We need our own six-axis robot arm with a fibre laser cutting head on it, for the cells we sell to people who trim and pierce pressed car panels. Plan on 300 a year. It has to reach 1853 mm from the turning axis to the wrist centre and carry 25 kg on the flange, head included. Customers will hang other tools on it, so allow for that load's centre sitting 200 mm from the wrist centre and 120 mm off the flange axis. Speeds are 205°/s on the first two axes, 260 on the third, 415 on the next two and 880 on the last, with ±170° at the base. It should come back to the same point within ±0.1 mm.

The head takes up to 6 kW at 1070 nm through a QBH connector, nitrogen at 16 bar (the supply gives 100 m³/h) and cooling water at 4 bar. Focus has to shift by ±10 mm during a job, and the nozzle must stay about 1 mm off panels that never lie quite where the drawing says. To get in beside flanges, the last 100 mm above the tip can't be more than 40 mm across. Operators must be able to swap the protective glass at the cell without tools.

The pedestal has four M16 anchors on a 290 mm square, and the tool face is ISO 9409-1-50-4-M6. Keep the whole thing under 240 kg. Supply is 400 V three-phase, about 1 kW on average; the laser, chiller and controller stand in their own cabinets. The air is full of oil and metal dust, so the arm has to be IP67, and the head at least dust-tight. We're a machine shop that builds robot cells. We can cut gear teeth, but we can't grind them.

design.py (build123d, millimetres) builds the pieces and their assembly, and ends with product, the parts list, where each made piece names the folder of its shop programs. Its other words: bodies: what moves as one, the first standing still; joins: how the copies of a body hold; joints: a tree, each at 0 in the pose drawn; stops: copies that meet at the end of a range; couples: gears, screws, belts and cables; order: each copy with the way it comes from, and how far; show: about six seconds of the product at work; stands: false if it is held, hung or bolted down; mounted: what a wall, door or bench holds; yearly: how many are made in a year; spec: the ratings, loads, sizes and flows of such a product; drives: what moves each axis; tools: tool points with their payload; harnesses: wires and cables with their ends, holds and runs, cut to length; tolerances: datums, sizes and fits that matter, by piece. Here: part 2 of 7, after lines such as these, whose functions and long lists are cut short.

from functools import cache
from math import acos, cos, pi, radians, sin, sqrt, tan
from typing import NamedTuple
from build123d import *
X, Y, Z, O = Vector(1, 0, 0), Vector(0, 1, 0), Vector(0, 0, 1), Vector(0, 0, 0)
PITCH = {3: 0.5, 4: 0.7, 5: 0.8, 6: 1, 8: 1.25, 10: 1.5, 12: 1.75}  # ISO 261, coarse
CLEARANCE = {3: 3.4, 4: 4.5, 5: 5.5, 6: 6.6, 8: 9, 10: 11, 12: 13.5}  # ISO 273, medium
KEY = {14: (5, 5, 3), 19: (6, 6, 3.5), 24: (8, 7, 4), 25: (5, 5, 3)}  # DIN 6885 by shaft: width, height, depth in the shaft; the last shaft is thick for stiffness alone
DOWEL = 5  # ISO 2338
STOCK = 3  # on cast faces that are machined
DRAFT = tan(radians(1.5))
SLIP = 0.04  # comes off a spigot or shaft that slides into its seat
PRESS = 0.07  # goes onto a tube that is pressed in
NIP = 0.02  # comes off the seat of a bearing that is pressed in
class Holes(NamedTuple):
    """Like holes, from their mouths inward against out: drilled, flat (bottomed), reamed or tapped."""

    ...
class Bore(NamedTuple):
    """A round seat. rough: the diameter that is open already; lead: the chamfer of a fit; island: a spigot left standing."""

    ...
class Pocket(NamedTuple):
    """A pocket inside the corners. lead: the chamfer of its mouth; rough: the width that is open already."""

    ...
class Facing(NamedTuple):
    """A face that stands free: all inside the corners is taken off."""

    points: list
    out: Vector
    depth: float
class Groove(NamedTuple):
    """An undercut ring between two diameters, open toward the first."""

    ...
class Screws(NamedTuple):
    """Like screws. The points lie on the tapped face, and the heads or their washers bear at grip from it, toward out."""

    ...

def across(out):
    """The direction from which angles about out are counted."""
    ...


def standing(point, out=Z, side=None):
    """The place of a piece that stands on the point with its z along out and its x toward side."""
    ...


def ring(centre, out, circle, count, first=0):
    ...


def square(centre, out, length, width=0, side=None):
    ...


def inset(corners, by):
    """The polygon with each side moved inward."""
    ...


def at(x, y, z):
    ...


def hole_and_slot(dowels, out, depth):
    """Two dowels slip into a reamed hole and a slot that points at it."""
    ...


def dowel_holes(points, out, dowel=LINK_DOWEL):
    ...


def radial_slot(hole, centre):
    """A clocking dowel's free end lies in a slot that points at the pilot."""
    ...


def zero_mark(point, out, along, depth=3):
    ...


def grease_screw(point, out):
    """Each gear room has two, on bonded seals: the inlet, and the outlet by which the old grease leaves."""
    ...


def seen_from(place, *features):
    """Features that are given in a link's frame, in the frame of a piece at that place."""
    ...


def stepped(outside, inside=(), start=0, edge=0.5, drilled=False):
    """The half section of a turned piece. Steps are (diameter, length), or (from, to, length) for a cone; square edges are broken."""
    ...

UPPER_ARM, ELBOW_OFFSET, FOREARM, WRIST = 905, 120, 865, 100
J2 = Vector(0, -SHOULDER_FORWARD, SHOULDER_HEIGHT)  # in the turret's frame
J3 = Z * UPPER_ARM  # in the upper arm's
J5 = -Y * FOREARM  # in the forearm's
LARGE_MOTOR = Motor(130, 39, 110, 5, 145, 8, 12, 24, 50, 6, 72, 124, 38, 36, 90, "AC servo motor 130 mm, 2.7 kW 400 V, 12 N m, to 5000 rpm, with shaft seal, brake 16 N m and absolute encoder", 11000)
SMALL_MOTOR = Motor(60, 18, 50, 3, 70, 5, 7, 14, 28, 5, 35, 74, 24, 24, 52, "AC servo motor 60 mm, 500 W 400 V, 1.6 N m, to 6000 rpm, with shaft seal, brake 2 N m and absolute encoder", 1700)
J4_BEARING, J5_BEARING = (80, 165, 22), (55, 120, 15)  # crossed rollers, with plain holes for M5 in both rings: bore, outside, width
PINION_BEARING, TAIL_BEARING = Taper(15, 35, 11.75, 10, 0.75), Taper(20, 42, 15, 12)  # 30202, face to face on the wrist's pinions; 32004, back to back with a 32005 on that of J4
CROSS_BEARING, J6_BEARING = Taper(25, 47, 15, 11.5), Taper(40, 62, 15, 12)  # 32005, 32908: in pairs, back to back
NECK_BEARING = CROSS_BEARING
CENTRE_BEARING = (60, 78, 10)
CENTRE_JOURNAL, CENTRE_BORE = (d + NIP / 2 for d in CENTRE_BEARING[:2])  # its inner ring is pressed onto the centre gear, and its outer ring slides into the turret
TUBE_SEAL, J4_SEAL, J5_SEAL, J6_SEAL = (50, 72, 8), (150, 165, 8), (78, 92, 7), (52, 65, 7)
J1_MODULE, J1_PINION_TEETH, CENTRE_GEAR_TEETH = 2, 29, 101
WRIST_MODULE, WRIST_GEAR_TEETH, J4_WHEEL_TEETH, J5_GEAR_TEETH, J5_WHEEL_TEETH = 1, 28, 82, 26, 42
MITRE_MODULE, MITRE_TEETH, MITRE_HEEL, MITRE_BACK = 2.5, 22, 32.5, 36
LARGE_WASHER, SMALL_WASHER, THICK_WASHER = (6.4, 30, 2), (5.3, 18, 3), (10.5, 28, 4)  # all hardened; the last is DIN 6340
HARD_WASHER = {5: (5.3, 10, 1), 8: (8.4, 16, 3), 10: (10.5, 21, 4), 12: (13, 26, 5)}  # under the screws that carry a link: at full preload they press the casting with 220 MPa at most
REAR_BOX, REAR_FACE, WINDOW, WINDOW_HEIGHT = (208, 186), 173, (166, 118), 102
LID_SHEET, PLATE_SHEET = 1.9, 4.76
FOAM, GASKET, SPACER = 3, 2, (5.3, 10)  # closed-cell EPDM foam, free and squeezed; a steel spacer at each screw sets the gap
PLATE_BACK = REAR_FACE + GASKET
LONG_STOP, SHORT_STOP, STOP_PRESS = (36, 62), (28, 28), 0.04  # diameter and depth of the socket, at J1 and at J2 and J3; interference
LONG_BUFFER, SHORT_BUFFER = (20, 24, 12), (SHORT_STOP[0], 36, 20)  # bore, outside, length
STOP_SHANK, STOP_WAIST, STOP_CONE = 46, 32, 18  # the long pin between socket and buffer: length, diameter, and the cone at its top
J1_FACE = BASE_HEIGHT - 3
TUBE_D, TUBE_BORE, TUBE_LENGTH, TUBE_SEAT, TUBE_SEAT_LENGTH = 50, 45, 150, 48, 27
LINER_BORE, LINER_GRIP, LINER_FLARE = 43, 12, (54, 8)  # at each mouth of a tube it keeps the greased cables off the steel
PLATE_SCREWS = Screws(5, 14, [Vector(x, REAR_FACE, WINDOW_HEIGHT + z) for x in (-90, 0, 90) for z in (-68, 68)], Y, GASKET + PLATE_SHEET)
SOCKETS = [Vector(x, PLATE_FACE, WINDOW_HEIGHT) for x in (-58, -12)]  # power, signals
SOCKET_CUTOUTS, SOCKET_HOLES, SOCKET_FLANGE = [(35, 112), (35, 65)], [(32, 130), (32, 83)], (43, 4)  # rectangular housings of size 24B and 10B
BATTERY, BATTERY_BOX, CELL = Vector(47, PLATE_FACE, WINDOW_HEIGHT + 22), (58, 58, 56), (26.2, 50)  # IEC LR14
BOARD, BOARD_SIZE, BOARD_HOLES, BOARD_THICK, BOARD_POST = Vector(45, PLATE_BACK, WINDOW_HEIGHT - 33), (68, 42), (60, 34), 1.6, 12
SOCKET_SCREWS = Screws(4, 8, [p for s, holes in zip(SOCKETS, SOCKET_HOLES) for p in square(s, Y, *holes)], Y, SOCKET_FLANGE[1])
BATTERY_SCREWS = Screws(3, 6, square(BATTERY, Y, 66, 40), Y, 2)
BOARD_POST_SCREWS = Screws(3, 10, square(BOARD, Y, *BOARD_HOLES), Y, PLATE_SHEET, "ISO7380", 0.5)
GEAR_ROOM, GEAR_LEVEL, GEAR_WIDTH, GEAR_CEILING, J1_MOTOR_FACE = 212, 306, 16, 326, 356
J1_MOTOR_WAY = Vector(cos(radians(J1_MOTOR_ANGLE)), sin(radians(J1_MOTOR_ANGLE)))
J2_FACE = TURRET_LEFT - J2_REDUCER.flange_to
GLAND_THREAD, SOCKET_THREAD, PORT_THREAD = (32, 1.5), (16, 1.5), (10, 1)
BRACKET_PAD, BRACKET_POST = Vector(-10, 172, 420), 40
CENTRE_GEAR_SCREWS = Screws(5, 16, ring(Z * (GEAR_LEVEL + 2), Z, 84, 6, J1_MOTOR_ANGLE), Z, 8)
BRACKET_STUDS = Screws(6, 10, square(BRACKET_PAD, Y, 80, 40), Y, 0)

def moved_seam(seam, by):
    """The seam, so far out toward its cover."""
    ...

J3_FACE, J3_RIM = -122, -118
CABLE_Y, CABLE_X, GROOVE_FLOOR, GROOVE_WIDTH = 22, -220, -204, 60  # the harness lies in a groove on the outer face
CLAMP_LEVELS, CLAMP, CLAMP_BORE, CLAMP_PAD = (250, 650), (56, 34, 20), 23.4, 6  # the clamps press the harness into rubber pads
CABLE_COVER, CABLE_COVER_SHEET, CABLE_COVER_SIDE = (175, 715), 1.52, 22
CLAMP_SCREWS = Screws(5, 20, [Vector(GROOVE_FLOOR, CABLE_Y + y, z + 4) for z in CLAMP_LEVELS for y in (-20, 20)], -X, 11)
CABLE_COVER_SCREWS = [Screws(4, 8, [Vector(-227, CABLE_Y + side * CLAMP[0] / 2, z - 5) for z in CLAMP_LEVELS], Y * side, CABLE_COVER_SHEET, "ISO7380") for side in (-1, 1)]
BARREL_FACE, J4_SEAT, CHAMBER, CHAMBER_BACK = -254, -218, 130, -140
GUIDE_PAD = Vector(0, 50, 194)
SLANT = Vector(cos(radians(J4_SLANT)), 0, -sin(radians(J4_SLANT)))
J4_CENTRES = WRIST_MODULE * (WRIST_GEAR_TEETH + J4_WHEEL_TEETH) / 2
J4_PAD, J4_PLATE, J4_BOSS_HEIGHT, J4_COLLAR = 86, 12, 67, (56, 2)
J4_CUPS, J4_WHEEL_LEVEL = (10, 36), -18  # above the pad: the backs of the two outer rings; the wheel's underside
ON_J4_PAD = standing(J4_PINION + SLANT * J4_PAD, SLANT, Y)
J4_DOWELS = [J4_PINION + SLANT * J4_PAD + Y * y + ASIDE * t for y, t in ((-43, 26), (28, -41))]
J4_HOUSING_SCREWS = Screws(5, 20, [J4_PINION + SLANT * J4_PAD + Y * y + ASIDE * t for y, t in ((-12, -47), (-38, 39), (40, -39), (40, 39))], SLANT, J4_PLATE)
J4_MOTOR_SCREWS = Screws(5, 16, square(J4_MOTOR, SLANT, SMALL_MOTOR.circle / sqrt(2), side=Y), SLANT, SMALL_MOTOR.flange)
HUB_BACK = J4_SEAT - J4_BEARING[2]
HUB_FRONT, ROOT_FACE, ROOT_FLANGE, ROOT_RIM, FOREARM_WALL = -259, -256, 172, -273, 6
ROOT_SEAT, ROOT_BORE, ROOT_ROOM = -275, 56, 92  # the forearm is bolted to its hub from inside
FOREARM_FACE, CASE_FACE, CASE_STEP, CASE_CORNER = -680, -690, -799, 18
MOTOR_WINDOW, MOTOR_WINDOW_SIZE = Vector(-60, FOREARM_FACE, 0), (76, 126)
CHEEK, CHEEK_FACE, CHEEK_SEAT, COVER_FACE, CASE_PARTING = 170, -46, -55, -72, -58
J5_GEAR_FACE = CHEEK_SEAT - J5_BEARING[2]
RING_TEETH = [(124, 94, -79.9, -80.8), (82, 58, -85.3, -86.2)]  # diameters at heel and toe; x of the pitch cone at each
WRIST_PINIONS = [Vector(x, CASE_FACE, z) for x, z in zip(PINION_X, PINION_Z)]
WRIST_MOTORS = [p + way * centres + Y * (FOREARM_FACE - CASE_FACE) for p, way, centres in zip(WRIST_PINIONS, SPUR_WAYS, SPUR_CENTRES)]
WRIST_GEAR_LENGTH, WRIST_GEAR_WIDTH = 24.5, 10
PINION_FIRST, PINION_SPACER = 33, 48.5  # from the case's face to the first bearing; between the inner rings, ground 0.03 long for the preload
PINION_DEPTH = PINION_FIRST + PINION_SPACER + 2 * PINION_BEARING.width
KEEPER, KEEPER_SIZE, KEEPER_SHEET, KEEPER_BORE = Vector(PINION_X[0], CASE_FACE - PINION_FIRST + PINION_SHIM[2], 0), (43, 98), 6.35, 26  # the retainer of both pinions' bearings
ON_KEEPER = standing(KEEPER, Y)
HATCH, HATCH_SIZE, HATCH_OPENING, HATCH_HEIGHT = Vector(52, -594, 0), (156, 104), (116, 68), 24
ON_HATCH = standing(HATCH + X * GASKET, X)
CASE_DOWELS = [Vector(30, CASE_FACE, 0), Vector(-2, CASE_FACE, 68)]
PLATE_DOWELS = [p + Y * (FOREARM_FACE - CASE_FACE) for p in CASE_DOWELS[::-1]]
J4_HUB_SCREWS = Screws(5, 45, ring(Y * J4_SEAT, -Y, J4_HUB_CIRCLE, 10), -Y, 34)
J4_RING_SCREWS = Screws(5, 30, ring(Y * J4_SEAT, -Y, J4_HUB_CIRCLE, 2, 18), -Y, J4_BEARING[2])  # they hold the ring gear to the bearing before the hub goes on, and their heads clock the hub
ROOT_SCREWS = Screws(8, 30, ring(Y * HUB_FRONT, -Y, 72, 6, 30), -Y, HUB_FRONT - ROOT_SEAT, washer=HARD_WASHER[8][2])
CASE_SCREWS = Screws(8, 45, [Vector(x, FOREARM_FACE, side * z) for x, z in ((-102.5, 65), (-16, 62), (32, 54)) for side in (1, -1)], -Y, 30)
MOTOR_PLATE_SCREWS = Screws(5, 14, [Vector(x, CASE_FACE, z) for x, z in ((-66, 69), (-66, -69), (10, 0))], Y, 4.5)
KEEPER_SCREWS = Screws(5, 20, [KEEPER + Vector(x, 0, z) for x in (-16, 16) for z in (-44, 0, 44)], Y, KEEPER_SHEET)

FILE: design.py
WRIST_MOTOR_SCREWS = Screws(5, 16, [p for m in WRIST_MOTORS for p in ring(m, Y, SMALL_MOTOR.circle, 4, 45)], Y, SMALL_MOTOR.flange)
HATCH_SCREWS = Screws(4, 16, [HATCH + Vector(0, y, z) for y in (-48, 0, 48) for z in (-45, 45)], X, GASKET + 6)
FOREARM_POST_SCREW = Screws(6, 20, at(-13, -492, 58), Z, 10, "ISO7380", 1)
J5_BEARING_SCREWS = Screws(5, 18, ring(J5 + X * CHEEK_SEAT, -X, 105, 8, 22.5), -X, 9.6)
GEAR_COVER_SCREWS = Screws(5, 18, ring(J5 + X * COVER_FACE, -X, 158, 12, 90)[:7] + [Vector(COVER_FACE, -817, z) for z in (-72, 72)], -X, 8)
WRIST_GREASE_SCREW, WRIST_DRAIN_SCREW = grease_screw(J5 + X * -114, -X), grease_screw(Vector(-60, -807, -79.5), -Z)
WRIST_DRAIN = Vector(COVER_FACE, WRIST_DRAIN_SCREW.points[0].Y, -37)
FOREARM_CUTS = [
    Facing(square(Y * (ROOT_FACE + STOCK), Y, ROOT_FLANGE + 10), Y, STOCK),
    Bore([Y * ROOT_FACE], Y, J4_SEAL[0], ROOT_FACE - HUB_FRONT, ROOT_BORE - 8, 0.5),
    Bore([Y * HUB_FRONT], Y, ROOT_BORE, ROOT_SCREWS.grip + 2 * STOCK, ROOT_BORE - 8),
    Groove([Y * ROOT_SEAT], Y, ROOT_BORE - 1, ROOT_ROOM - 2, 2 * STOCK),
    Holes(ROOT_SCREWS.points, Y, CLEARANCE[8], ROOT_SCREWS.grip + 1),
    ROOT_SCREWS.dowel_slot(-1),
    zero_mark(Vector(0, ROOT_FACE, ROOT_FLANGE / 2), Z, Y),
    Facing(square((-34, FOREARM_FACE - STOCK, 0), -Y, 175), -Y, STOCK),
    Pocket(square(MOTOR_WINDOW, -Y, *MOTOR_WINDOW_SIZE), -Y, 10, 26),
    Pocket(square(WRIST_MOTORS[0] + X * SMALL_MOTOR.frame / 2, -Y, 22, 30), -Y, 6, 26),  # lets the J5 motor's socket pass
    Holes([Vector(p.X, FOREARM_FACE, p.Z) for p in ROOT_SCREWS.points if p.X > -1], -Y, HARD_WASHER[8][1] + 1, 26),  # a straight driver reaches the root screws through these and the window
    CASE_SCREWS.tapped(),
    *hole_and_slot(PLATE_DOWELS, -Y, 7),
    Facing(square(HATCH + X * STOCK, X, HATCH_SIZE[0] + 8, HATCH_SIZE[1] + 8), X, STOCK),
    HATCH_SCREWS.tapped(),
    FOREARM_POST_SCREW.sunk(14, 8),
    FOREARM_POST_SCREW.cleared(),
]
HATCH_CUTS = [Facing(square(-Z * STOCK, -Z, 170, 120), -Z, STOCK), *seen_from(ON_HATCH, HATCH_SCREWS.sunk(9, 20), HATCH_SCREWS.cleared())]
CASE_CUTS = [
    Facing(square((-34, CASE_FACE + STOCK, 0), Y, 175), Y, STOCK),
    Pocket(square((KEEPER.X, CASE_FACE, 0), Y, *[size + 2 for size in KEEPER_SIZE]), Y, 6.5, CASE_FACE - KEEPER.Y),
    Bore([m + Y * (CASE_FACE - FOREARM_FACE) for m in WRIST_MOTORS], Y, 33, 27),
    Bore(WRIST_PINIONS[:1], Y, 46, 21),  # round the J5 wheel
    Bore([Vector(p.X, KEEPER.Y, p.Z) for p in WRIST_PINIONS], Y, PINION_BEARING.outside, PINION_DEPTH - CASE_FACE + KEEPER.Y, 0, 0.3),
    Holes([p - Y * PINION_DEPTH for p in WRIST_PINIONS], Y, 24, 10, "flat"),
    KEEPER_SCREWS.tapped(),
    MOTOR_PLATE_SCREWS.tapped(),
    Holes(CASE_DOWELS, Y, DOWEL, 9, "reamed"),
    Holes([p + Y * (CASE_FACE - FOREARM_FACE) for p in CASE_SCREWS.points], Y, CLEARANCE[8], 24),
    Pocket(square((-118, CASE_STEP - 92, 0), -X, 184, 200), -X, 9, 118 + COVER_FACE),
    Bore([J5 + X * COVER_FACE], -X, RING_TEETH[0][0] + 3, J5_GEAR_FACE - COVER_FACE, 110),
    Bore([J5 + X * J5_GEAR_FACE], -X, J5_BEARING[1], J5_BEARING[2], 84, 0.5),
    Bore([J5 + X * CHEEK_SEAT], -X, J5_SEAL[1], CHEEK_FACE - CHEEK_SEAT + 1, 84, 0.5),
    J5_BEARING_SCREWS.tapped(through=9),
    GEAR_COVER_SCREWS.tapped(),
    CASE_SCREWS._replace(points=CASE_SCREWS.points[2:]).sunk(22, 32),
    *[Pocket(square((-118, FOREARM_FACE - CASE_SCREWS.grip - 50, z), -X, 100, 32), -X, 5, 24) for z in (-69, 69)],  # ways to the two left screws
    WRIST_DRAIN_SCREW.sunk(16, 4),
    WRIST_DRAIN_SCREW.tapped()._replace(depth=44),
    Holes([WRIST_DRAIN], -X, 6, 12),
    zero_mark(J5 + Vector(CHEEK_FACE, 0, -CHEEK / 2), -Z, X),
]
GEAR_COVER_CUTS = [
    Facing(square(J5 + X * (COVER_FACE + STOCK), X, 190), X, STOCK),
    Holes(GEAR_COVER_SCREWS.points, X, CLEARANCE[5], 9),
    GEAR_COVER_SCREWS.sunk(14, 22),
    WRIST_GREASE_SCREW.sunk(20, 3),
    WRIST_GREASE_SCREW.tapped(through=10),
    Facing(square((-92, CASE_STEP + 6, 0), Y, 60, 180), Y, 6.1),
]

# ---------------------------------------------------------------- Wrist housing and flange: J6 runs along -y

WRIST_DISC, WRIST_DISC_FACE, WRIST_BODY, WRIST_SIDE, WRIST_BARREL, WRIST_FRONT, WRIST_ROOM = 150, -44, 98, 46, 87, -76, 78
CROSS_SPACER = -J5_GEAR_FACE - MITRE_BACK - 2 * CROSS_BEARING.width
J5_TRACK = (75, 10)  # bore and width of the steel ring on which the J5 seal runs
SERRATION = (24, 15)  # DIN 5481 21 x 24: the J6 ring is pressed onto it; drawn plain
CAP_THICK = 5
FLANGE_D, FLANGE_RECESS, FLANGE_CIRCLE, FLANGE_PIN, FLANGE_THICK = 63, 31.5, 50, 6, 14  # ISO 9409-1-50-4-M6
RETAINER_THICK, RETAINER_SPIGOT = 9, (70, 31)  # it holds both J6 bearings
J6_CUPS, J6_SHIM = (57, 60), (40, 50, 1)  # from the wrist centre to the backs of the outer rings; DIN 988, picked for the preload
J6_JOURNAL_END, FLANGE_FLOOR, FLANGE_DOWEL = 81, 89, (4, 8)  # the flange is bolted to the end of its gear's shaft

J5_HUB_SCREWS = Screws(5, 40, ring(X * J5_GEAR_FACE, X, 65, 8, 22.5), X, -MITRE_BACK - J5_GEAR_FACE, washer=HARD_WASHER[5][2])  # on washers, at full torque: their grip carries the torque of J5
WRIST_CAP_SCREWS = Screws(4, 12, ring(X * WRIST_SIDE, X, 88, 4, 45), X, CAP_THICK, "ISO7380")
RETAINER_SCREWS = Screws(4, 20, ring(Y * WRIST_FRONT, -Y, 79, 8, 22.5), -Y, RETAINER_THICK)
CROSS_SHAFT_SCREW = Screws(10, 25, [X * (J5_GEAR_FACE - SERRATION[1] + 0.5)], -X, 0.5, washer=THICK_WASHER[2])
FLANGE_SCREWS = Screws(5, 20, ring(-Y * J6_JOURNAL_END, -Y, 21.5, 6), -Y, FLANGE_FLOOR - J6_JOURNAL_END)
FLANGE_CLOCK = Vector(0, -J6_JOURNAL_END, 16)
J6_DRAIN_SCREW = grease_screw(X * (WRIST_SIDE + CAP_THICK), X)
TOOL_SCREWS = Screws(6, 16, ring(-Y * WRIST, -Y, FLANGE_CIRCLE, 4, 45), -Y, 8)
TOOL_PIN = Vector(0, -WRIST, FLANGE_CIRCLE / 2)
WRIST_CUTS = [
    Facing(square(X * (WRIST_SIDE + STOCK), X, WRIST_BODY + 6), X, STOCK),
    Bore([X * WRIST_SIDE], X, WRIST_ROOM, WRIST_SIDE + MITRE_BACK, 32, 1),
    Bore([X * -MITRE_BACK], X, CROSS_BEARING.outside - NIP, CROSS_BEARING.width, 32, 0.5),
    Facing(square(X * (J5_GEAR_FACE - 4 - STOCK), -X, 70), -X, STOCK),
    Bore([X * (J5_GEAR_FACE - 4)], -X, 92, CHEEK_SEAT - J5_GEAR_FACE + 4, lead=0.5, island=J5_BEARING[0]),
    Bore([X * CHEEK_SEAT], -X, WRIST_DISC + 6, WRIST_DISC_FACE - CHEEK_SEAT, lead=0.5, island=J5_TRACK[0] + PRESS),
    Bore([X * (J5_GEAR_FACE - 4)], -X, CROSS_BEARING.outside - NIP, CROSS_BEARING.width + 4, 32, 0.5),
    Bore([X * (J5_GEAR_FACE + CROSS_BEARING.width)], -X, CROSS_BEARING.outside - 6, CROSS_SPACER + 1, 32),
    Holes([p + X * J5_BEARING[2] for p in J5_HUB_SCREWS.points], -X, 5.3, 20),
    Facing(square(Y * (WRIST_FRONT - STOCK), -Y, WRIST_BARREL + 6), -Y, STOCK),
    Bore([Y * WRIST_FRONT], -Y, RETAINER_SPIGOT[0], RETAINER_SPIGOT[1] + 1, 62, 0.5),
    zero_mark(Vector(WRIST_DISC_FACE, 0, -WRIST_DISC / 2 - 2), -X, Z, 14),
    RETAINER_SCREWS.tapped(),
    WRIST_CAP_SCREWS.tapped(),
]

# ---------------------------------------------------------------- Cutting head, in the wrist's frame

ADAPTER_BACK, ADAPTER_FACE = 3 - WRIST, -115
ADAPTER_OUTLINE = [(-44, 18), (-44, -150), (-48, -160), (-48, -262), (48, -262), (48, -160), (44, -150), (44, 18), (26, 42), (-26, 42)]  # x, z
HEAD_WIDTH, HEAD_BACK, HEAD_FRONT, HEAD_TOP, HEAD_BOTTOM, HEAD_CHAMFER = 64, -127, -222, -52, -282, 4.5
BEAM = Y * -190
HEAD_MOUNT, HEAD_MOUNT_LEVEL = (84, 60), -205
HEAD_DOWELS = [Vector(side * HEAD_MOUNT[0] / 2, ADAPTER_FACE, HEAD_MOUNT_LEVEL) for side in (-1, 1)]
HEAD_CAP = 16
CAP_TOP = HEAD_TOP + HEAD_CAP
CELL_D, CELL_LENGTH, LENS_D, APERTURE, LENS_THREAD = 36, 26, 30, 27, (32, 0.75)
COLLIMATOR_LEVEL, FOCUS_LEVEL, FOCUS_TRAVEL, CENTRING = -136, -226, 12, 1.25
COLLIMATOR_BORE, FOCUS_BORE = CELL_D + 2 * CENTRING, CELL_D + 1  # the slide alone guides the focusing cell
DRAWER_SLOT, TRAY, TRAY_END, WINDOW_THICK = (44, 12), (43.8, 11.8), -170, 5
SLOT_CORNER, SLOT_LEAD, DRAWER_CORD = 5.5, 1.3, 1  # the slot's mouth leads the window's ring in, and seats an O-ring round the tray
UPPER_DRAWER, LOWER_DRAWER = -93, -260
# A window's seal, of PTFE on a spring, snaps into an undercut and keeps it in the tray. The upper one slides onto the seal sleeve and the lower onto the cone, where the gas spreads its lips
WINDOW_SEAT, WINDOW_LIP, SLEEVE_COLLAR = 7.3, 0.6, (42, 3)
WINDOW_RING, WINDOW_SQUEEZE, SEAL_RAMP = (26, 31, 2.7), 0.3, (26.4, 0.5)  # bore, outside, free height; mouth and depth of the ramp that leads it out of the bore
FOCAL_LENGTHS, SILICA = (100, 200), 1.45  # collimating and focusing; refractive index
UPPER_DRAWER_FACE, LOWER_DRAWER_FACE, DRAWER_FACE_THICK = (48, -8, 15), (64, -8.5, 8.5), 3  # width, from, to
DRIVE_POCKET, DRIVE_FLOOR = (44, -68, -246), -163
FOCUS_PIN, FOCUS_POST = Vector(0, BEAM.Y + CELL_D / 2 - 1, FOCUS_LEVEL + 5), (8, 6)  # the post lies in a groove of the cell, and keeps it level
CONE_FLANGE, CONE_TIP, NOZZLE_TIP = (54, 12), -384, -410
LOCK_THREAD, NOZZLE_THREAD, QBH_THREAD = (18, 1), (8, 0.75), (30, 1.5)
PLUG_TOP, PLUG_TIES = 236, (126, 180)
AMPLIFIER, AMPLIFIER_SIZE = Vector(-HEAD_WIDTH / 2, -190, -190), (30, 40, 50)
GAS_PORT, GAS_BORE, GAS_HOSE, WATER_HOSE = Vector(HEAD_WIDTH / 2, BEAM.Y, -274), 6, 9, 6
WATER_PORTS = [Vector(HEAD_WIDTH / 2, y, HEAD_TOP + HEAD_CAP / 2) for y in (-210, -168)]
PLUG_NIPPLES = [BEAM + Vector(x, 0, 52) for x in (-20, 20)]
CONTROL_SOCKET = Vector(0, -145, CAP_TOP)
HEAD_BOARD, HEAD_BOARD_SIZE, HEAD_BOARD_HOLES = Vector(0, DRIVE_FLOOR, -96), (38, 40), ((-14, -15), (14, 15))
HEAD_BOARD_POST = 5

HEAD_SCREWS = Screws(6, 25, square((0, ADAPTER_FACE, HEAD_MOUNT_LEVEL), -Y, *HEAD_MOUNT), -Y, ADAPTER_FACE - HEAD_BACK)
BACK_PLATE_SCREWS = Screws(4, 14, [Vector(x, HEAD_BACK, z) for x in (-27, 27) for z in (-80, -165, -265)], Y, 7)
HEAD_CAP_SCREWS = Screws(4, 20, [Vector(x, y, HEAD_TOP) for x in (-26, 26) for y in (-200, -135)], Z, 11)
CONE_SCREWS = Screws(3, 18, ring(BEAM + Z * HEAD_BOTTOM, -Z, 46, 4, 45), -Z, CONE_FLANGE[1])
THUMB_SCREW = (8, 10, 2.3, 6)  # head, its height, waist, its length: it stays in the tapped face plate, and draws the drawer out
UPPER_DRAWER_SCREWS = Screws(3, 11, [Vector(x, HEAD_FRONT, UPPER_DRAWER + 11) for x in (-18, 18)], -Y, DRAWER_FACE_THICK, "thumb")
LOWER_DRAWER_SCREWS = Screws(3, 11, [Vector(x, HEAD_FRONT, LOWER_DRAWER + 4.5) for x in (-25, 25)], -Y, DRAWER_FACE_THICK, "thumb")  # off the middle: it goes home one way up only
AMPLIFIER_SCREWS = Screws(3, 10, [AMPLIFIER + Vector(0, 24, z) for z in (-18, 18)], -X, 3)
SLIDE_SCREWS = Screws(3, 8, [Vector(x, DRIVE_FLOOR, z) for x in (-16, 16) for z in (-180, -232)], Y, 3)
FOCUS_SCREW = Screws(3, 30, [FOCUS_PIN], Y, 27)
HEAD_BOARD_SCREWS = Screws(3, 12, [HEAD_BOARD + Vector(x, 0, -z) for x, z in HEAD_BOARD_HOLES], Y, HEAD_BOARD_POST + BOARD_THICK)
CENTRING_WAYS = [Vector(side, -1).normalized() for side in (-1, 1)]
CENTRING_POINT = BEAM + Z * (COLLIMATOR_LEVEL + 5)
PLUNGER, PLUNGER_PIN = (8, 22), (3.5, 1.5)  # half in, it holds the cell against both centring screws with 24 N
CHAMFER_REACH = (HEAD_WIDTH - HEAD_CHAMFER) / sqrt(2)
HEAD_CUTS = [
    Bore([BEAM + Z * HEAD_TOP], Z, SLEEVE_COLLAR[0] + 0.5, SLEEVE_COLLAR[1]),
    Bore([BEAM + Z * (HEAD_TOP - SLEEVE_COLLAR[1])], Z, COLLIMATOR_BORE, HEAD_TOP - SLEEVE_COLLAR[1] - COLLIMATOR_LEVEL, 0, 0.5),
    Holes([BEAM + Z * COLLIMATOR_LEVEL], Z, LENS_D, 54, "flat"),
    Holes([CONTROL_SOCKET - Z * HEAD_CAP], Z, 18, 17),
    HEAD_CAP_SCREWS.tapped(),
    Bore([BEAM + Z * HEAD_BOTTOM], -Z, FOCUS_BORE, FOCUS_LEVEL + CELL_LENGTH + FOCUS_TRAVEL + 2 - HEAD_BOTTOM, 0, 0.5),
    CONE_SCREWS.tapped(),
    Pocket(square((0, HEAD_BACK, sum(DRIVE_POCKET[1:]) / 2), Y, DRIVE_POCKET[0], DRIVE_POCKET[1] - DRIVE_POCKET[2]), Y, 7, HEAD_BACK - DRIVE_FLOOR),
    Pocket(square((0, DRIVE_FLOOR, FOCUS_PIN.Z), Y, 10, 2 * FOCUS_TRAVEL + 10), Y, 4.5, 11),
    BACK_PLATE_SCREWS.tapped(),
    *[Pocket(square((0, HEAD_FRONT, z), -Y, *DRAWER_SLOT), -Y, SLOT_CORNER, TRAY_END + 0.3 - HEAD_FRONT, SLOT_LEAD) for z in (UPPER_DRAWER, LOWER_DRAWER)],
    UPPER_DRAWER_SCREWS.tapped(),
    LOWER_DRAWER_SCREWS.tapped(),
    Holes([GAS_PORT], X, PORT_THREAD[0], 10, "tapped", 7, PORT_THREAD[1]),
    Holes([GAS_PORT], X, GAS_BORE, 16),
    AMPLIFIER_SCREWS.tapped(),
    *[Facing(square(BEAM + way * (CHAMFER_REACH + 4) + Z * (HEAD_TOP + HEAD_BOTTOM) / 2, way, 240, 20, Z), way, 4) for way in CENTRING_WAYS],
    *[Holes([CENTRING_POINT + way * CHAMFER_REACH], way, 4, 27, "tapped", 25, PITCH[4]) for way in CENTRING_WAYS],
]
HEAD_JIG = [SLIDE_SCREWS.tapped(), HEAD_BOARD_SCREWS.tapped(), Holes(at(0, DRIVE_FLOOR, CENTRING_POINT.Z), Y, PLUNGER[0], 14, "tapped", 11.5, PITCH[PLUNGER[0]])]

# ---------------------------------------------------------------- Turned pieces: steps of (diameter, length)


def tip(module, teeth):
    return module * (teeth + 2)


def keyway(shaft, level, length):
    """On the x side of a shaft along z."""
    width, _, depth = KEY[shaft]
    return Pocket(square((shaft / 2, 0, level), X, width, length), X, width / 2 - 0.01, depth)


def o_ring_groove(d, cord):
    """In the face z = 0. Like the next, it squeezes the ring by a fifth."""
    return Groove([O], -Z, d - 1.5 * cord, d + 1.2 * cord, 0.8 * cord)


def spigot_groove(bore, cord, top):
    return Groove([Z * top], Z, bore + 1, bore - 1.6 * cord, round(cord * 4 / 3, 1))


TUBE_PROFILE = stepped([(TUBE_SEAT + PRESS, TUBE_SEAT_LENGTH), (TUBE_D, TUBE_LENGTH - TUBE_SEAT_LENGTH - 3), (TUBE_D, TUBE_D - 2, 3)], [(TUBE_BORE, TUBE_LENGTH)], -TUBE_SEAT_LENGTH)
LINER_PROFILE = stepped([(TUBE_BORE + PRESS, LINER_GRIP), LINER_FLARE], [(LINER_BORE, LINER_GRIP), (LINER_BORE, LINER_BORE + 3, LINER_FLARE[1] - 3), (LINER_BORE + 3, LINER_FLARE[0] - 2, 3)], -LINER_GRIP, 0.3)
STOP_PROFILE = stepped(
    [(LONG_STOP[0] + STOP_PRESS, LONG_STOP[1] - 4), (LONG_STOP[0] + STOP_PRESS, STOP_WAIST, 6), (STOP_WAIST, STOP_SHANK - STOP_CONE - 2), (STOP_WAIST, LONG_BUFFER[0], STOP_CONE), LONG_BUFFER[::2]], start=-LONG_STOP[1], edge=1
)
SHORT_STOP_PROFILE = stepped([(SHORT_STOP[0] + STOP_PRESS, SHORT_STOP[1] + SHORT_BUFFER[2])], start=-SHORT_STOP[1], edge=1)
CENTRE_GEAR_SEAT = 96
CENTRE_GEAR_PROFILE = stepped([(tip(J1_MODULE, CENTRE_GEAR_TEETH), GEAR_WIDTH), (66, 4), (CENTRE_JOURNAL, CENTRE_BEARING[2])], [(CENTRE_GEAR_SEAT, 2), (53, GEAR_WIDTH + 12)])
CENTRE_GEAR_CUTS = seen_from(standing(Z * GEAR_LEVEL, Z, J1_MOTOR_WAY), CENTRE_GEAR_SCREWS.sunk(10, 6), CENTRE_GEAR_SCREWS.cleared())
J1_PINION_LENGTH = LARGE_MOTOR.shaft_length - LARGE_MOTOR.pilot_height
J1_PINION_PROFILE = stepped([(tip(J1_MODULE, J1_PINION_TEETH), GEAR_WIDTH + 2), (40, J1_PINION_LENGTH - GEAR_WIDTH - 2)], [(LARGE_MOTOR.shaft, J1_PINION_LENGTH)])
WRIST_GEAR_PROFILE, J5_GEAR_PROFILE, J5_WHEEL_PROFILE = (
    stepped([(tip(WRIST_MODULE, teeth), WRIST_GEAR_WIDTH), (22, WRIST_GEAR_LENGTH - WRIST_GEAR_WIDTH - 1.5), (22, 20, 1.5)], [(SMALL_MOTOR.shaft, WRIST_GEAR_LENGTH)]) for teeth in (WRIST_GEAR_TEETH, J5_GEAR_TEETH, J5_WHEEL_TEETH)
)
J4_WHEEL_WIDTH, J4_WHEEL_LENGTH = 12, J4_CUPS[0] - NECK_BEARING.width - J4_WHEEL_LEVEL
J4_WHEEL_PROFILE = stepped([(tip(WRIST_MODULE, J4_WHEEL_TEETH), J4_WHEEL_WIDTH), (34, J4_WHEEL_LENGTH - J4_WHEEL_WIDTH)], [(NECK_BEARING.bore, J4_WHEEL_LENGTH)])
J4_KEY_LEVEL = J4_WHEEL_LEVEL + J4_WHEEL_LENGTH / 2
HUB_THICK = HUB_BACK - HUB_FRONT
HUB_PROFILE = stepped([(J4_BEARING[0] - SLIP, 8), (112, 1), (J4_SEAL[0] - SLIP, HUB_THICK - 1)], [(TUBE_SEAT, HUB_THICK + 8)], -8)
HUB_POCKETS = Holes([p - Y * J4_RING_SCREWS.grip for p in J4_RING_SCREWS.points], Y, 9.5, 6, "flat")
HUB_CUTS = seen_from(standing(Y * HUB_BACK, -Y), J4_HUB_SCREWS.sunk(10, 7), J4_HUB_SCREWS.cleared()._replace(depth=14), ROOT_SCREWS.tapped(), ROOT_SCREWS.dowel(), HUB_POCKETS)
SLEEVE_LENGTH = PINION_DEPTH - PINION_FIRST - 2 * PINION_BEARING.cup
SLEEVE_PROFILE = stepped([(PINION_BEARING.outside - SLIP, SLEEVE_LENGTH)], [(31, SLEEVE_LENGTH)], edge=0.3)
KEY_LENGTH = 12
FLANGE_BACK = J6_CUPS[1] + J6_BEARING.width + J6_SHIM[2]
FLANGE_PROFILE = stepped(
    [(J6_SEAL[0], WRIST - FLANGE_THICK - FLANGE_BACK), (FLANGE_D - SLIP / 2, FLANGE_THICK)],
    [(J6_BEARING.bore, J6_JOURNAL_END - FLANGE_BACK), (0, FLANGE_SCREWS.grip), (FLANGE_RECESS, WRIST - FLANGE_FLOOR)],
    FLANGE_BACK,
)
ON_J6 = standing(O, -Y, Vector(-cos(pi / MITRE_TEETH), 0, sin(pi / MITRE_TEETH)))  # half a tooth round from the mesh
FLANGE_CUTS = seen_from(
    ON_J6,
    TOOL_SCREWS.tapped(),
    Holes([TOOL_PIN], -Y, FLANGE_PIN, 9, "reamed"),
    FLANGE_SCREWS.cleared(),
    radial_slot(dowel_holes([FLANGE_CLOCK], Y, FLANGE_DOWEL), -Y * J6_JOURNAL_END),
    zero_mark(Vector(0, FLANGE_THICK - WRIST, -FLANGE_D / 2 - 3), Y, Z),
)
RETAINER_BORES = [(J6_BEARING.outside - NIP, J6_CUPS[0] + WRIST_FRONT + RETAINER_SPIGOT[1]), (J6_BEARING.outside - 6, J6_CUPS[1] - J6_CUPS[0]), (J6_BEARING.outside - NIP, RETAINER_THICK - J6_SEAL[2] - WRIST_FRONT - J6_CUPS[1])]
RETAINER_PROFILE = stepped([(RETAINER_SPIGOT[0] - SLIP / 2, RETAINER_SPIGOT[1]), (WRIST_BARREL, RETAINER_THICK)], [*RETAINER_BORES, J6_SEAL[1:]], -RETAINER_SPIGOT[1])
RETAINER_CUTS = seen_from(standing(Y * WRIST_FRONT, -Y), RETAINER_SCREWS.cleared(), zero_mark(Vector(0, WRIST_FRONT - RETAINER_THICK, -WRIST_BARREL / 2), -Y, Z))

WRIST_CAP_PROFILE = stepped([(WRIST_ROOM - 0.1, 3), (WRIST_BODY, CAP_THICK)], start=-3, edge=0.8)
WRIST_CAP_CUTS = seen_from(standing(X * WRIST_SIDE, X), WRIST_CAP_SCREWS.cleared(), J6_DRAIN_SCREW.tapped(through=CAP_THICK + 3))
LENS_SEAT, LENS_EDGE, LENS_CORE = 10, 6, LENS_THREAD[0] - LENS_THREAD[1]
CELL_PROFILE = stepped([(CELL_D, CELL_LENGTH)], [(APERTURE, LENS_SEAT), (LENS_D + 0.1, LENS_EDGE), (LENS_D + 0.1, LENS_CORE, 0.7), (LENS_CORE, 1), (LENS_CORE, LENS_THREAD[0], 0.3), (LENS_THREAD[0], 8)], edge=0.3)
CELL_CUTS = [Pocket(square((0, CELL_D / 2, 5), Y, 22, FOCUS_POST[1] + 0.1), Y, FOCUS_POST[1] / 2, 1), Holes(at(0, CELL_D / 2 - 1, 5), Y, 3, 7, "tapped", 5.5, PITCH[3])]
BEAM_BORE = 24
SEAL_SLEEVE_LENGTH = HEAD_TOP - UPPER_DRAWER - DRAWER_SLOT[1] / 2
SEAL_SLEEVE_PROFILE = stepped([SLEEVE_COLLAR, (COLLIMATOR_BORE - 0.1, SEAL_SLEEVE_LENGTH - SLEEVE_COLLAR[1])], [(BEAM_BORE, SEAL_SLEEVE_LENGTH - SEAL_RAMP[1]), (BEAM_BORE, *SEAL_RAMP)])
CONE_SPIGOT = LOWER_DRAWER - DRAWER_SLOT[1] / 2 - HEAD_BOTTOM
CONE_LENGTH = HEAD_BOTTOM - CONE_TIP
CONE_BORES, CONE_THROAT = [(BEAM_BORE, 36), (17, 34), (12.5, 20), (10, 9)], 7.5
CONE_CORD, CONE_RINGS, CERAMIC_RING = 1.5, (-12, -2), (14.5, 1)  # O-rings: above and under the gas hole; on the ceramic
CONE_GROOVES = [spigot_groove(FOCUS_BORE, CONE_CORD, z) for z in CONE_RINGS]
# A spring probe presses on the ceramic's contact pin. Its tail lies in an alumina tube, potted in a slot outside the gas and the beam, and is soldered to the jack's pin
CONTACT, CONTACT_SIZE, CONTACT_SLANT, CONTACT_SLOT, JACK_PIN = Vector(-5.3, 0, CONE_LENGTH), (1, 98), 7, 3.6, (2, 8.3)
CONTACT_SLEEVE, CERAMIC_PIN, CERAMIC_BUSH = (1.04, 1.5, 92), 1.4, (10, 5, 10)  # bore, outside, length; the pin's diameter; its bush: outside, from, to
LOCATING_PIN, LOCATING_REACH = (1.5, 6), 2  # ISO 8752: two let the ceramic go on one way only, and hold it against the lock ring
LOCATING_POINTS = ring(O, Z, -2 * CONTACT.X, 3, 180)[1:]
CONTACT_WAY = Vector(sin(radians(CONTACT_SLANT)), 0, cos(radians(CONTACT_SLANT)))
SLOT_WAY = CONTACT_WAY.cross(Y)
CONE_PROFILE = stepped(
    [(FOCUS_BORE - SLIP, CONE_SPIGOT), CONE_FLANGE, (38, 20, CONE_LENGTH - CONE_FLANGE[1] - 9), (LOCK_THREAD[0], 9)],
    [(SEAL_RAMP[0], BEAM_BORE, SEAL_RAMP[1]), (BEAM_BORE, CONE_BORES[0][1] - SEAL_RAMP[1]), *CONE_BORES[1:], (CONE_THROAT, CONE_SPIGOT + CONE_LENGTH - sum(length for _, length in CONE_BORES))],
    -CONE_SPIGOT,
    drilled=True,
)
SENSOR_JACK = Screws(6, 5, at(1 - CONE_FLANGE[0] / 2, 0, CONE_FLANGE[1] / 2), -X, 0)
CONE_CUTS = [
    Holes(ring(O, -Z, 46, 4, 45), -Z, CLEARANCE[3], CONE_FLANGE[1] + 1),
    Holes(at(FOCUS_BORE / 2, 0, HEAD_BOTTOM - GAS_PORT.Z), X, GAS_BORE, 8),  # the cutting gas comes in under the window
    SENSOR_JACK.sunk(10, 1),
    SENSOR_JACK.tapped(),
    *[Pocket(square(CONTACT - CONTACT_WAY * middle + SLOT_WAY * (depth - 0.8), SLOT_WAY, length, CONTACT_SLOT, CONTACT_WAY), SLOT_WAY, CONTACT_SLOT / 2 - 0.01, depth) for middle, length, depth in ((93, 12, 12), (52, 80, 5))],
    Holes([CONTACT + CONTACT_WAY * 0.2], CONTACT_WAY, CONTACT_SLEEVE[1] + 0.1, 14),
    Holes([CONTACT], Z, CERAMIC_PIN + 1, 0.4),  # keeps the earthed cone off the ceramic's pin
    Holes([p + Z * CONE_LENGTH for p in LOCATING_POINTS], Z, LOCATING_PIN[0], LOCATING_PIN[1] - LOCATING_REACH),
]
CERAMIC_COLLAR, CERAMIC_LENGTH, LOCK_RING, NOZZLE_BORE, ORIFICE = (16.8, 3), 12, 21, (5, 11), 3
LOCK_RING_PROFILE = stepped([(LOCK_RING, 11)], [(LOCK_THREAD[0], 7), (LOCK_THREAD[0], LOCK_THREAD[0] - 1, 0.3), (LOCK_THREAD[0] - 1, 1.7), (12.5, 2)], -6, 0.3)
NOZZLE_LENGTH = CONE_TIP - CERAMIC_LENGTH - NOZZLE_TIP
NOZZLE_PROFILE = stepped([(NOZZLE_THREAD[0], 6), (11, 3), (11, 4.4, NOZZLE_LENGTH - 3)], [NOZZLE_BORE, (NOZZLE_BORE[0], ORIFICE, 0.6), (ORIFICE, NOZZLE_LENGTH - 5.6)], -6, 0)

# ---------------------------------------------------------------- Milled and sheet pieces, each in its own frame

ON_MOTOR_PLATE = standing(Y * CASE_FACE, Y)
ON_ADAPTER = standing(Y * ADAPTER_BACK, -Y)
ON_BACK_PLATE = standing(Y * ADAPTER_FACE, -Y)
ON_HEAD_CAP = Pos(BEAM + Z * HEAD_TOP)
ON_PLATE = standing((0, PLATE_BACK, WINDOW_HEIGHT), Y)
ON_CABLE_COVER = standing((GROOVE_FLOOR - CLAMP[1] - 2 * CABLE_COVER_SHEET, CABLE_Y, sum(CABLE_COVER) / 2), X)
ON_CLAMP = standing((GROOVE_FLOOR, CABLE_Y, CLAMP_LEVELS[0] - CLAMP[2] / 2), Z, Y)

J4_PILOT = Bore(at(J4_CENTRES, 0, J4_PLATE), Z, SMALL_MOTOR.pilot, J4_PLATE + 0.5, 0, 0.5)
J4_MOTOR_THREADS = J4_MOTOR_SCREWS._replace(points=[p - SLANT * J4_PLATE for p in J4_MOTOR_SCREWS.points], out=-SLANT).tapped(J4_PLATE)  # from the underside, away from the boss
J4_HOUSING_CUTS = [
    Bore([-Z * J4_COLLAR[1]], -Z, NECK_BEARING.outside - NIP, J4_CUPS[0] + J4_COLLAR[1], 0, 0.5),
    Bore([Z * J4_CUPS[0]], -Z, 35, J4_CUPS[1] - J4_CUPS[0] + 1),
    Bore([Z * J4_BOSS_HEIGHT], Z, TAIL_BEARING.outside - NIP, J4_BOSS_HEIGHT - J4_CUPS[1], 0, 0.5),
    J4_PILOT,
    *seen_from(ON_J4_PAD, J4_HOUSING_SCREWS.cleared(), J4_MOTOR_THREADS, *hole_and_slot(J4_DOWELS, -SLANT, 8.5)),
]
KEEPER_JIG = seen_from(ON_KEEPER, KEEPER_SCREWS.cleared())
MOTOR_PLATE_CUTS = seen_from(
    ON_MOTOR_PLATE,
    Bore(WRIST_MOTORS, Y, SMALL_MOTOR.pilot, 10.5, 0, 0.5),
    WRIST_MOTOR_SCREWS.tapped(10),
    MOTOR_PLATE_SCREWS.sunk(10, 5.5),
    MOTOR_PLATE_SCREWS.cleared(),
    Holes(CASE_SCREWS.points, Y, CLEARANCE[8], 11),
    *hole_and_slot(PLATE_DOWELS, Y, 10.5),
)
CLAMP_CUTS = seen_from(
    ON_CLAMP,
    Pocket(square((CABLE_X + 8, CABLE_Y, CLAMP_LEVELS[0] + CLAMP[2] / 2), Z, CLAMP_BORE + 16, CLAMP_BORE), Z, CLAMP_BORE / 2 - 0.01, CLAMP[2] + 0.5),
    *[cut._replace(points=cut.points[:2]) for cut in (CLAMP_SCREWS.sunk(10, 23), CLAMP_SCREWS.cleared())],
    *[s._replace(points=s.points[:1]).tapped() for s in CABLE_COVER_SCREWS],
)
ADAPTER_CUTS = seen_from(
    ON_ADAPTER,
    TOOL_SCREWS.sunk(11, 7),
    TOOL_SCREWS.cleared(),
    HEAD_SCREWS.tapped(ADAPTER_BACK - ADAPTER_FACE),
    Holes(HEAD_DOWELS, -Y, DOWEL, 10, "reamed"),
    Bore([Y * ADAPTER_BACK], Y, FLANGE_D, 3, 0, 0.5),
    radial_slot(Holes([TOOL_PIN], Y, FLANGE_PIN, 10), -Y * WRIST),  # the flange's rim centres the adapter, and its dowel only clocks it
)
EAR = 49
BACK_PLATE_SIDE = [(HEAD_WIDTH / 2, HEAD_BOTTOM), (HEAD_WIDTH / 2, -254), (EAR, -243), (EAR, -167), (HEAD_WIDTH / 2, -156), (HEAD_WIDTH / 2, HEAD_TOP)]
BACK_PLATE_OUTLINE = BACK_PLATE_SIDE + [(-x, z) for x, z in BACK_PLATE_SIDE[::-1]]
BACK_PLATE_CUTS = seen_from(ON_BACK_PLATE, HEAD_SCREWS.cleared(), BACK_PLATE_SCREWS.sunk(8, 5), BACK_PLATE_SCREWS.cleared(), *hole_and_slot(HEAD_DOWELS, Y, 7.5))
HEAD_SIDE = [(HEAD_WIDTH / 2 - HEAD_CHAMFER, HEAD_FRONT - BEAM.Y), (HEAD_WIDTH / 2, HEAD_FRONT - BEAM.Y + HEAD_CHAMFER), (HEAD_WIDTH / 2, HEAD_BACK - BEAM.Y)]
HEAD_CAP_OUTLINE = HEAD_SIDE + [(-x, y) for x, y in HEAD_SIDE[::-1]]
WATER_PLUG, PLUG_THREAD = Vector(-19.5, HEAD_FRONT, WATER_PORTS[0].Z), (8, 1)  # DIN 906
HEAD_CAP_CUTS = seen_from(
    ON_HEAD_CAP,
    Holes([BEAM + Z * CAP_TOP], Z, QBH_THREAD[0], HEAD_CAP + 6, "tapped", HEAD_CAP + 3, QBH_THREAD[1]),
    Holes([CONTROL_SOCKET], Z, SOCKET_THREAD[0], HEAD_CAP + 6, "tapped", HEAD_CAP + 3, SOCKET_THREAD[1]),
    HEAD_CAP_SCREWS.sunk(8, 5),
    HEAD_CAP_SCREWS.cleared(),
    Holes(WATER_PORTS, X, PORT_THREAD[0], 9, "tapped", 7, PORT_THREAD[1]),
    Holes(WATER_PORTS, X, 6, 54),  # the cooling water passes round the fibre socket
    Holes([WATER_PLUG], -Y, PLUG_THREAD[0], 13, "tapped", 11, PLUG_THREAD[1]),
    Holes([WATER_PLUG], -Y, 5, 54),
)


def drawer_cuts(level, out, screws):
    """The window's seat with its undercut, the beam's way and the threads that keep the screws."""
    mouth = out * TRAY[1] / 2
    return [
        Bore([mouth], out, LENS_D + 0.1, WINDOW_SEAT),
        Groove([mouth - out * WINDOW_LIP], out, LENS_D - 1, WINDOW_RING[1], round(WINDOW_SEAT - WINDOW_THICK - WINDOW_LIP, 1)),
        Bore([mouth - out * WINDOW_SEAT], out, APERTURE, TRAY[1] - WINDOW_SEAT + 1),
        *seen_from(Pos(BEAM + Z * level - screws.out * screws.grip), screws.tapped(through=screws.grip)),
    ]


UPPER_DRAWER_CUTS, LOWER_DRAWER_CUTS = drawer_cuts(UPPER_DRAWER, Z, UPPER_DRAWER_SCREWS), drawer_cuts(LOWER_DRAWER, -Z, LOWER_DRAWER_SCREWS)
PLATE_WINDOWS = seen_from(ON_PLATE, *[Pocket(square(s, Y, *cutout), Y, 2, 6) for s, cutout in zip(SOCKETS, SOCKET_CUTOUTS)], Pocket(square(BATTERY, Y, BATTERY_BOX[0] + 1), Y, 2, 6))
PLATE_HOLES = seen_from(ON_PLATE, PLATE_SCREWS.cleared())
PLATE_JIG = seen_from(ON_PLATE, SOCKET_SCREWS.tapped(PLATE_SHEET), BATTERY_SCREWS.tapped(PLATE_SHEET), BOARD_POST_SCREWS.cleared())
GUIDE_OUTLINE = [(-28, 10), (28, 10), (28, 50), (24, 122), (-24, 122), (-28, 50)]
RING_FOOT, RING_BORE, RING_STOCK, RING_HEIGHT = GUIDE_PAD + Vector(0, 110, PLATE_SHEET), 52, 16, 46  # the outside lines slide through it
RING_SCREWS = Screws(5, 16, [RING_FOOT + X * x for x in (-15, 15)], -Z, PLATE_SHEET, "ISO7380")
BRACKET_LINES, BRACKET_TIE, TIE_BAR = (2, 100), 490, 8  # x of the head's lines and of the gas hose on the turret; z of their ties
BRACKET_TOP, BRACKET_LIP, BRACKET_BEND = 574, 28, 7
BRACKET_OUTLINE = [(-60, 388), (44, 388), (118, 462), (118, 524), (-16, 524)]  # x, z; the left part rises to the lip
BRACKET_Y = BRACKET_PAD.Y + BRACKET_POST
BRACKET_SCREWS = Screws(6, 14, [p + Y * BRACKET_POST for p in BRACKET_STUDS.points], Y, PLATE_SHEET)
ON_BRACKET = standing(Y * BRACKET_Y, -Y)

# ---------------------------------------------------------------- Sizes and places of bought parts

GLAND_LENGTH, GLAND_BORE, SOCKET_BACK, CELL_PITCH = 22, 27, 16, 28
ELBOW_REACH, ELBOW_MOUTH = 17, 20  # of a hose elbow: from its seat to the hose's axis, and on to its mouth
ON_J1, ON_J2, ON_J3 = standing(Z * J1_FACE), standing(J2 + X * J2_FACE, X), standing(X * J3_FACE, X)
ON_J2_CARRIER, ON_J3_CARRIER = standing(X * J2_FACE, X), standing(J3 + X * J3_FACE, X)
ON_J4_BEARING, ON_J4_RING = standing(Y * J4_SEAT, -Y), standing(Y * J4_SEAT, Y)
ON_J5_BEARING, ON_J5_RING = standing(X * CHEEK_SEAT, -X), standing(X * J5_GEAR_FACE, -X)
J5_RING_THREADS = seen_from(ON_J5_RING, J5_HUB_SCREWS.tapped(6))
ON_CROSS = standing(O, -X, -Y)
ON_SLIDE = standing((0, DRIVE_FLOOR, FOCUS_PIN.Z), Y)


# ---------------------------------------------------------------- Sketches and bodies that many pieces use


def outline(corners, radius=0):
    """A closed wire round the corners, rounded by one radius or by one for each."""
    points = [Vector(p) for p in corners]
    if not radius:
        return Wire.make_polygon(points)
    radii = radius if isinstance(radius, list) else [radius] * len(points)
    arcs = []
    for before, p, after, r in zip(points[-1:] + points, points, points[1:] + points[:1], radii):
        a, b = (before - p).normalized(), (after - p).normalized()
        half = acos(a.dot(b)) / 2
        arcs.append((p + a * r / tan(half), p + (a + b).normalized() * r * (1 / sin(half) - 1), p + b * r / tan(half)))
    return Wire([e for arc, following in zip(arcs, arcs[1:] + arcs[:1]) for e in (Edge.make_three_point_arc(*arc), Edge.make_line(arc[2], following[0]))])


def prism(corners, way, radius=0):
    return Solid.extrude(Face(outline(corners, radius)), way)


def rod(start, out, d, length, tip=0):
    """A cylinder, or a cone that ends at the diameter tip."""
    plane = Plane(Vector(start), across(out), out)
    return Solid.make_cone(d / 2, tip / 2, length, plane) if tip else Solid.make_cylinder(d / 2, length, plane)


def half_section(profile):
    return Face(Wire.make_polygon([(r, 0, z) for r, z in profile]))


def round_body(profile, centre=O, out=Z):
    """A solid of revolution inside the (radius, level) points."""
    closed = [(0, profile[0][1])] * bool(profile[0][0]) + list(profile) + [(0, profile[-1][1])] * bool(profile[-1][0])
    return standing(centre, out) * Solid.revolve(half_section(closed), 360, Axis.Z)


def skin(plane, stations):
    """A body lofted through (level, corners, radius, blend) stations: straight between them, and rounded over blend at each."""
    rows = [([Vector(*p, level) for p in corners], r if isinstance(r, list) else [r] * len(corners)) for level, corners, r, _ in stations]

    def mix(a, b, share):
        return tuple([u + (v - u) * share for u, v in zip(*pair)] for pair in zip(a, b))

    def toward(a, b, length):
        return mix(a, b, min(length / max((q - p).length for p, q in zip(a[0], b[0])), 0.48))

    spans, start = [], rows[0]
    for before, row, after, (*_, blend) in zip(rows, rows[1:], rows[2:], stations[1:]):
        first, last = toward(row, before, blend), toward(row, after, blend)
        spans += [[start, first]] + [[first, mix(mix(first, last, 0.5), row, 0.5), last]] * bool(blend)
        start = last
    spans.append([start, rows[-1]])
    sides = [face for span in spans for face in Shell.make_loft([outline(*row) for row in span], len(span) == 2).faces()]
    return plane.location * Solid(Shell(sides + [Face(outline(*rows[0])), Face(outline(*rows[-1]))])).fix()


def pad(centre, out, length, width, height, radius, side=None):
    """A drafted boss whose top is length by width."""
    top = [(p.X, p.Y) for p in square(O, Z, length, width)]
    return skin(Plane(standing(centre, out, side)), [(-height, inset(top, -height * 2 * DRAFT), radius, 0), (0, top, radius, 0)])


def pocket_mouth(f):
    place = standing(f.points[0], f.out)
    corners = [(p.X, p.Y) for p in seen_from(place, f)[0].points]
    return skin(Plane(place), [(-f.lead, corners, f.radius, 0), (0, inset(corners, -f.lead), f.radius + f.lead, 0)])


def cutters(feature):
    """What a machined feature takes away."""
    f, depth = feature, feature.depth
    if isinstance(f, (Pocket, Facing)):
        well = prism([p + f.out * 0.02 for p in f.points], -f.out * (depth + 0.02), getattr(f, "radius", 0))
        return [well, pocket_mouth(f)] if getattr(f, "lead", 0) else [well]
    if isinstance(f, Groove):
        profile = [(f.mouth / 2, 0), (f.root / 2, 0), (f.root / 2, -depth), (f.mouth / 2, -depth)]
    elif isinstance(f, Bore) and f.island:
        profile = [(f.island / 2 - f.lead, 0), (f.d / 2, 0), (f.d / 2, -depth), (f.island / 2, -depth)] + [(f.island / 2, -f.lead)] * bool(f.lead)
    elif isinstance(f, Bore):
        profile = [(0, 0), (f.d / 2 + f.lead, 0)] + [(f.d / 2, -f.lead)] * bool(f.lead) + [(f.d / 2, -depth), (0, -depth)]
    else:
        drill = {"tapped": tap_drill(f), "reamed": f.d - 0.2}.get(f.kind, f.d)
        full = {"tapped": f.thread, "reamed": depth - 1}.get(f.kind, 0)
        point = 0 if f.kind == "flat" or drill > 25 else drill / 2 / tan(radians(70))
        profile = [(0, 0), (f.d / 2, 0)] + [(f.d / 2, -full), (drill / 2, -full)] * bool(full) + [(drill / 2, -depth), (0, -depth - point)]
    cutter = Solid.revolve(half_section(profile), 360, Axis.Z)
    return [standing(p, f.out) * cutter for p in f.points]


def tap_drill(holes):
    core = holes.d - holes.pitch
    return round(core + 0.01, 1) if core < 13 else round(core * 2 - 0.01) / 2


def machine(features):
    """Cuts the features from the piece that is being built."""
    add([cutter for feature in features for cutter in cutters(feature)], mode=Mode.SUBTRACT)


def blend_in(builder, body, radius):
    """Adds a boss to the piece that is being built, with a fillet round its foot."""
    add(body)
    fillet(builder.edges(Select.NEW), radius)


def threads(features):
    tapped = [f for f in features if isinstance(f, Holes) and f.kind == "tapped"]
    return [thread(f.d, f.pitch, p, p - f.out * f.thread, False) for f in tapped for p in f.points]


def thread(d, pitch, start, end, male=True):
    return {"male": male, "d": d, "pitch": pitch, "from": start, "to": end}


def turned(profile, features=()):
    with BuildPart() as piece:
        revolve(half_section(profile), Axis.Z)
        if features:
            machine(features)
    return piece.part


def flat(corners, thickness, radius=0, features=()):
    with BuildPart() as piece:
        extrude(Face(outline(corners, radius)), thickness, Z)
        if features:
            machine(features)
    return piece.part


def machined(casting, features):
    with BuildPart() as piece:
        add(casting)
        machine(features)
    return piece.part


def left_of(seam, shift=0):
    """All that lies on the casting's side of a cover's seam."""
    corners = moved_seam(seam, shift)
    return prism([(x, -400, z) for x, z in corners + [(-300, corners[-1][1]), (-300, corners[0][1])]], Y * 800)


def drafted(corners, level, wall, start, end, radius=22):
    """A casing's sides between two x, wall inside the corners, which hold at that level."""
    return skin(Plane.YZ, [(x, inset(corners, wall + abs(x - level) * DRAFT * (1 if x > level else -1)), radii(corners, radius, wall), 0) for x in (start, end)])


def radii(corners, radius, wall):
    """Corner radii of a clockwise outline, wall further in."""
    points = [Vector(*p) for p in corners]
    return [radius + wall * (1 if (p - a).cross(b - p).Z > 0 else -1) for a, p, b in zip(points[-1:] + points, points, points[1:] + points[:1])]
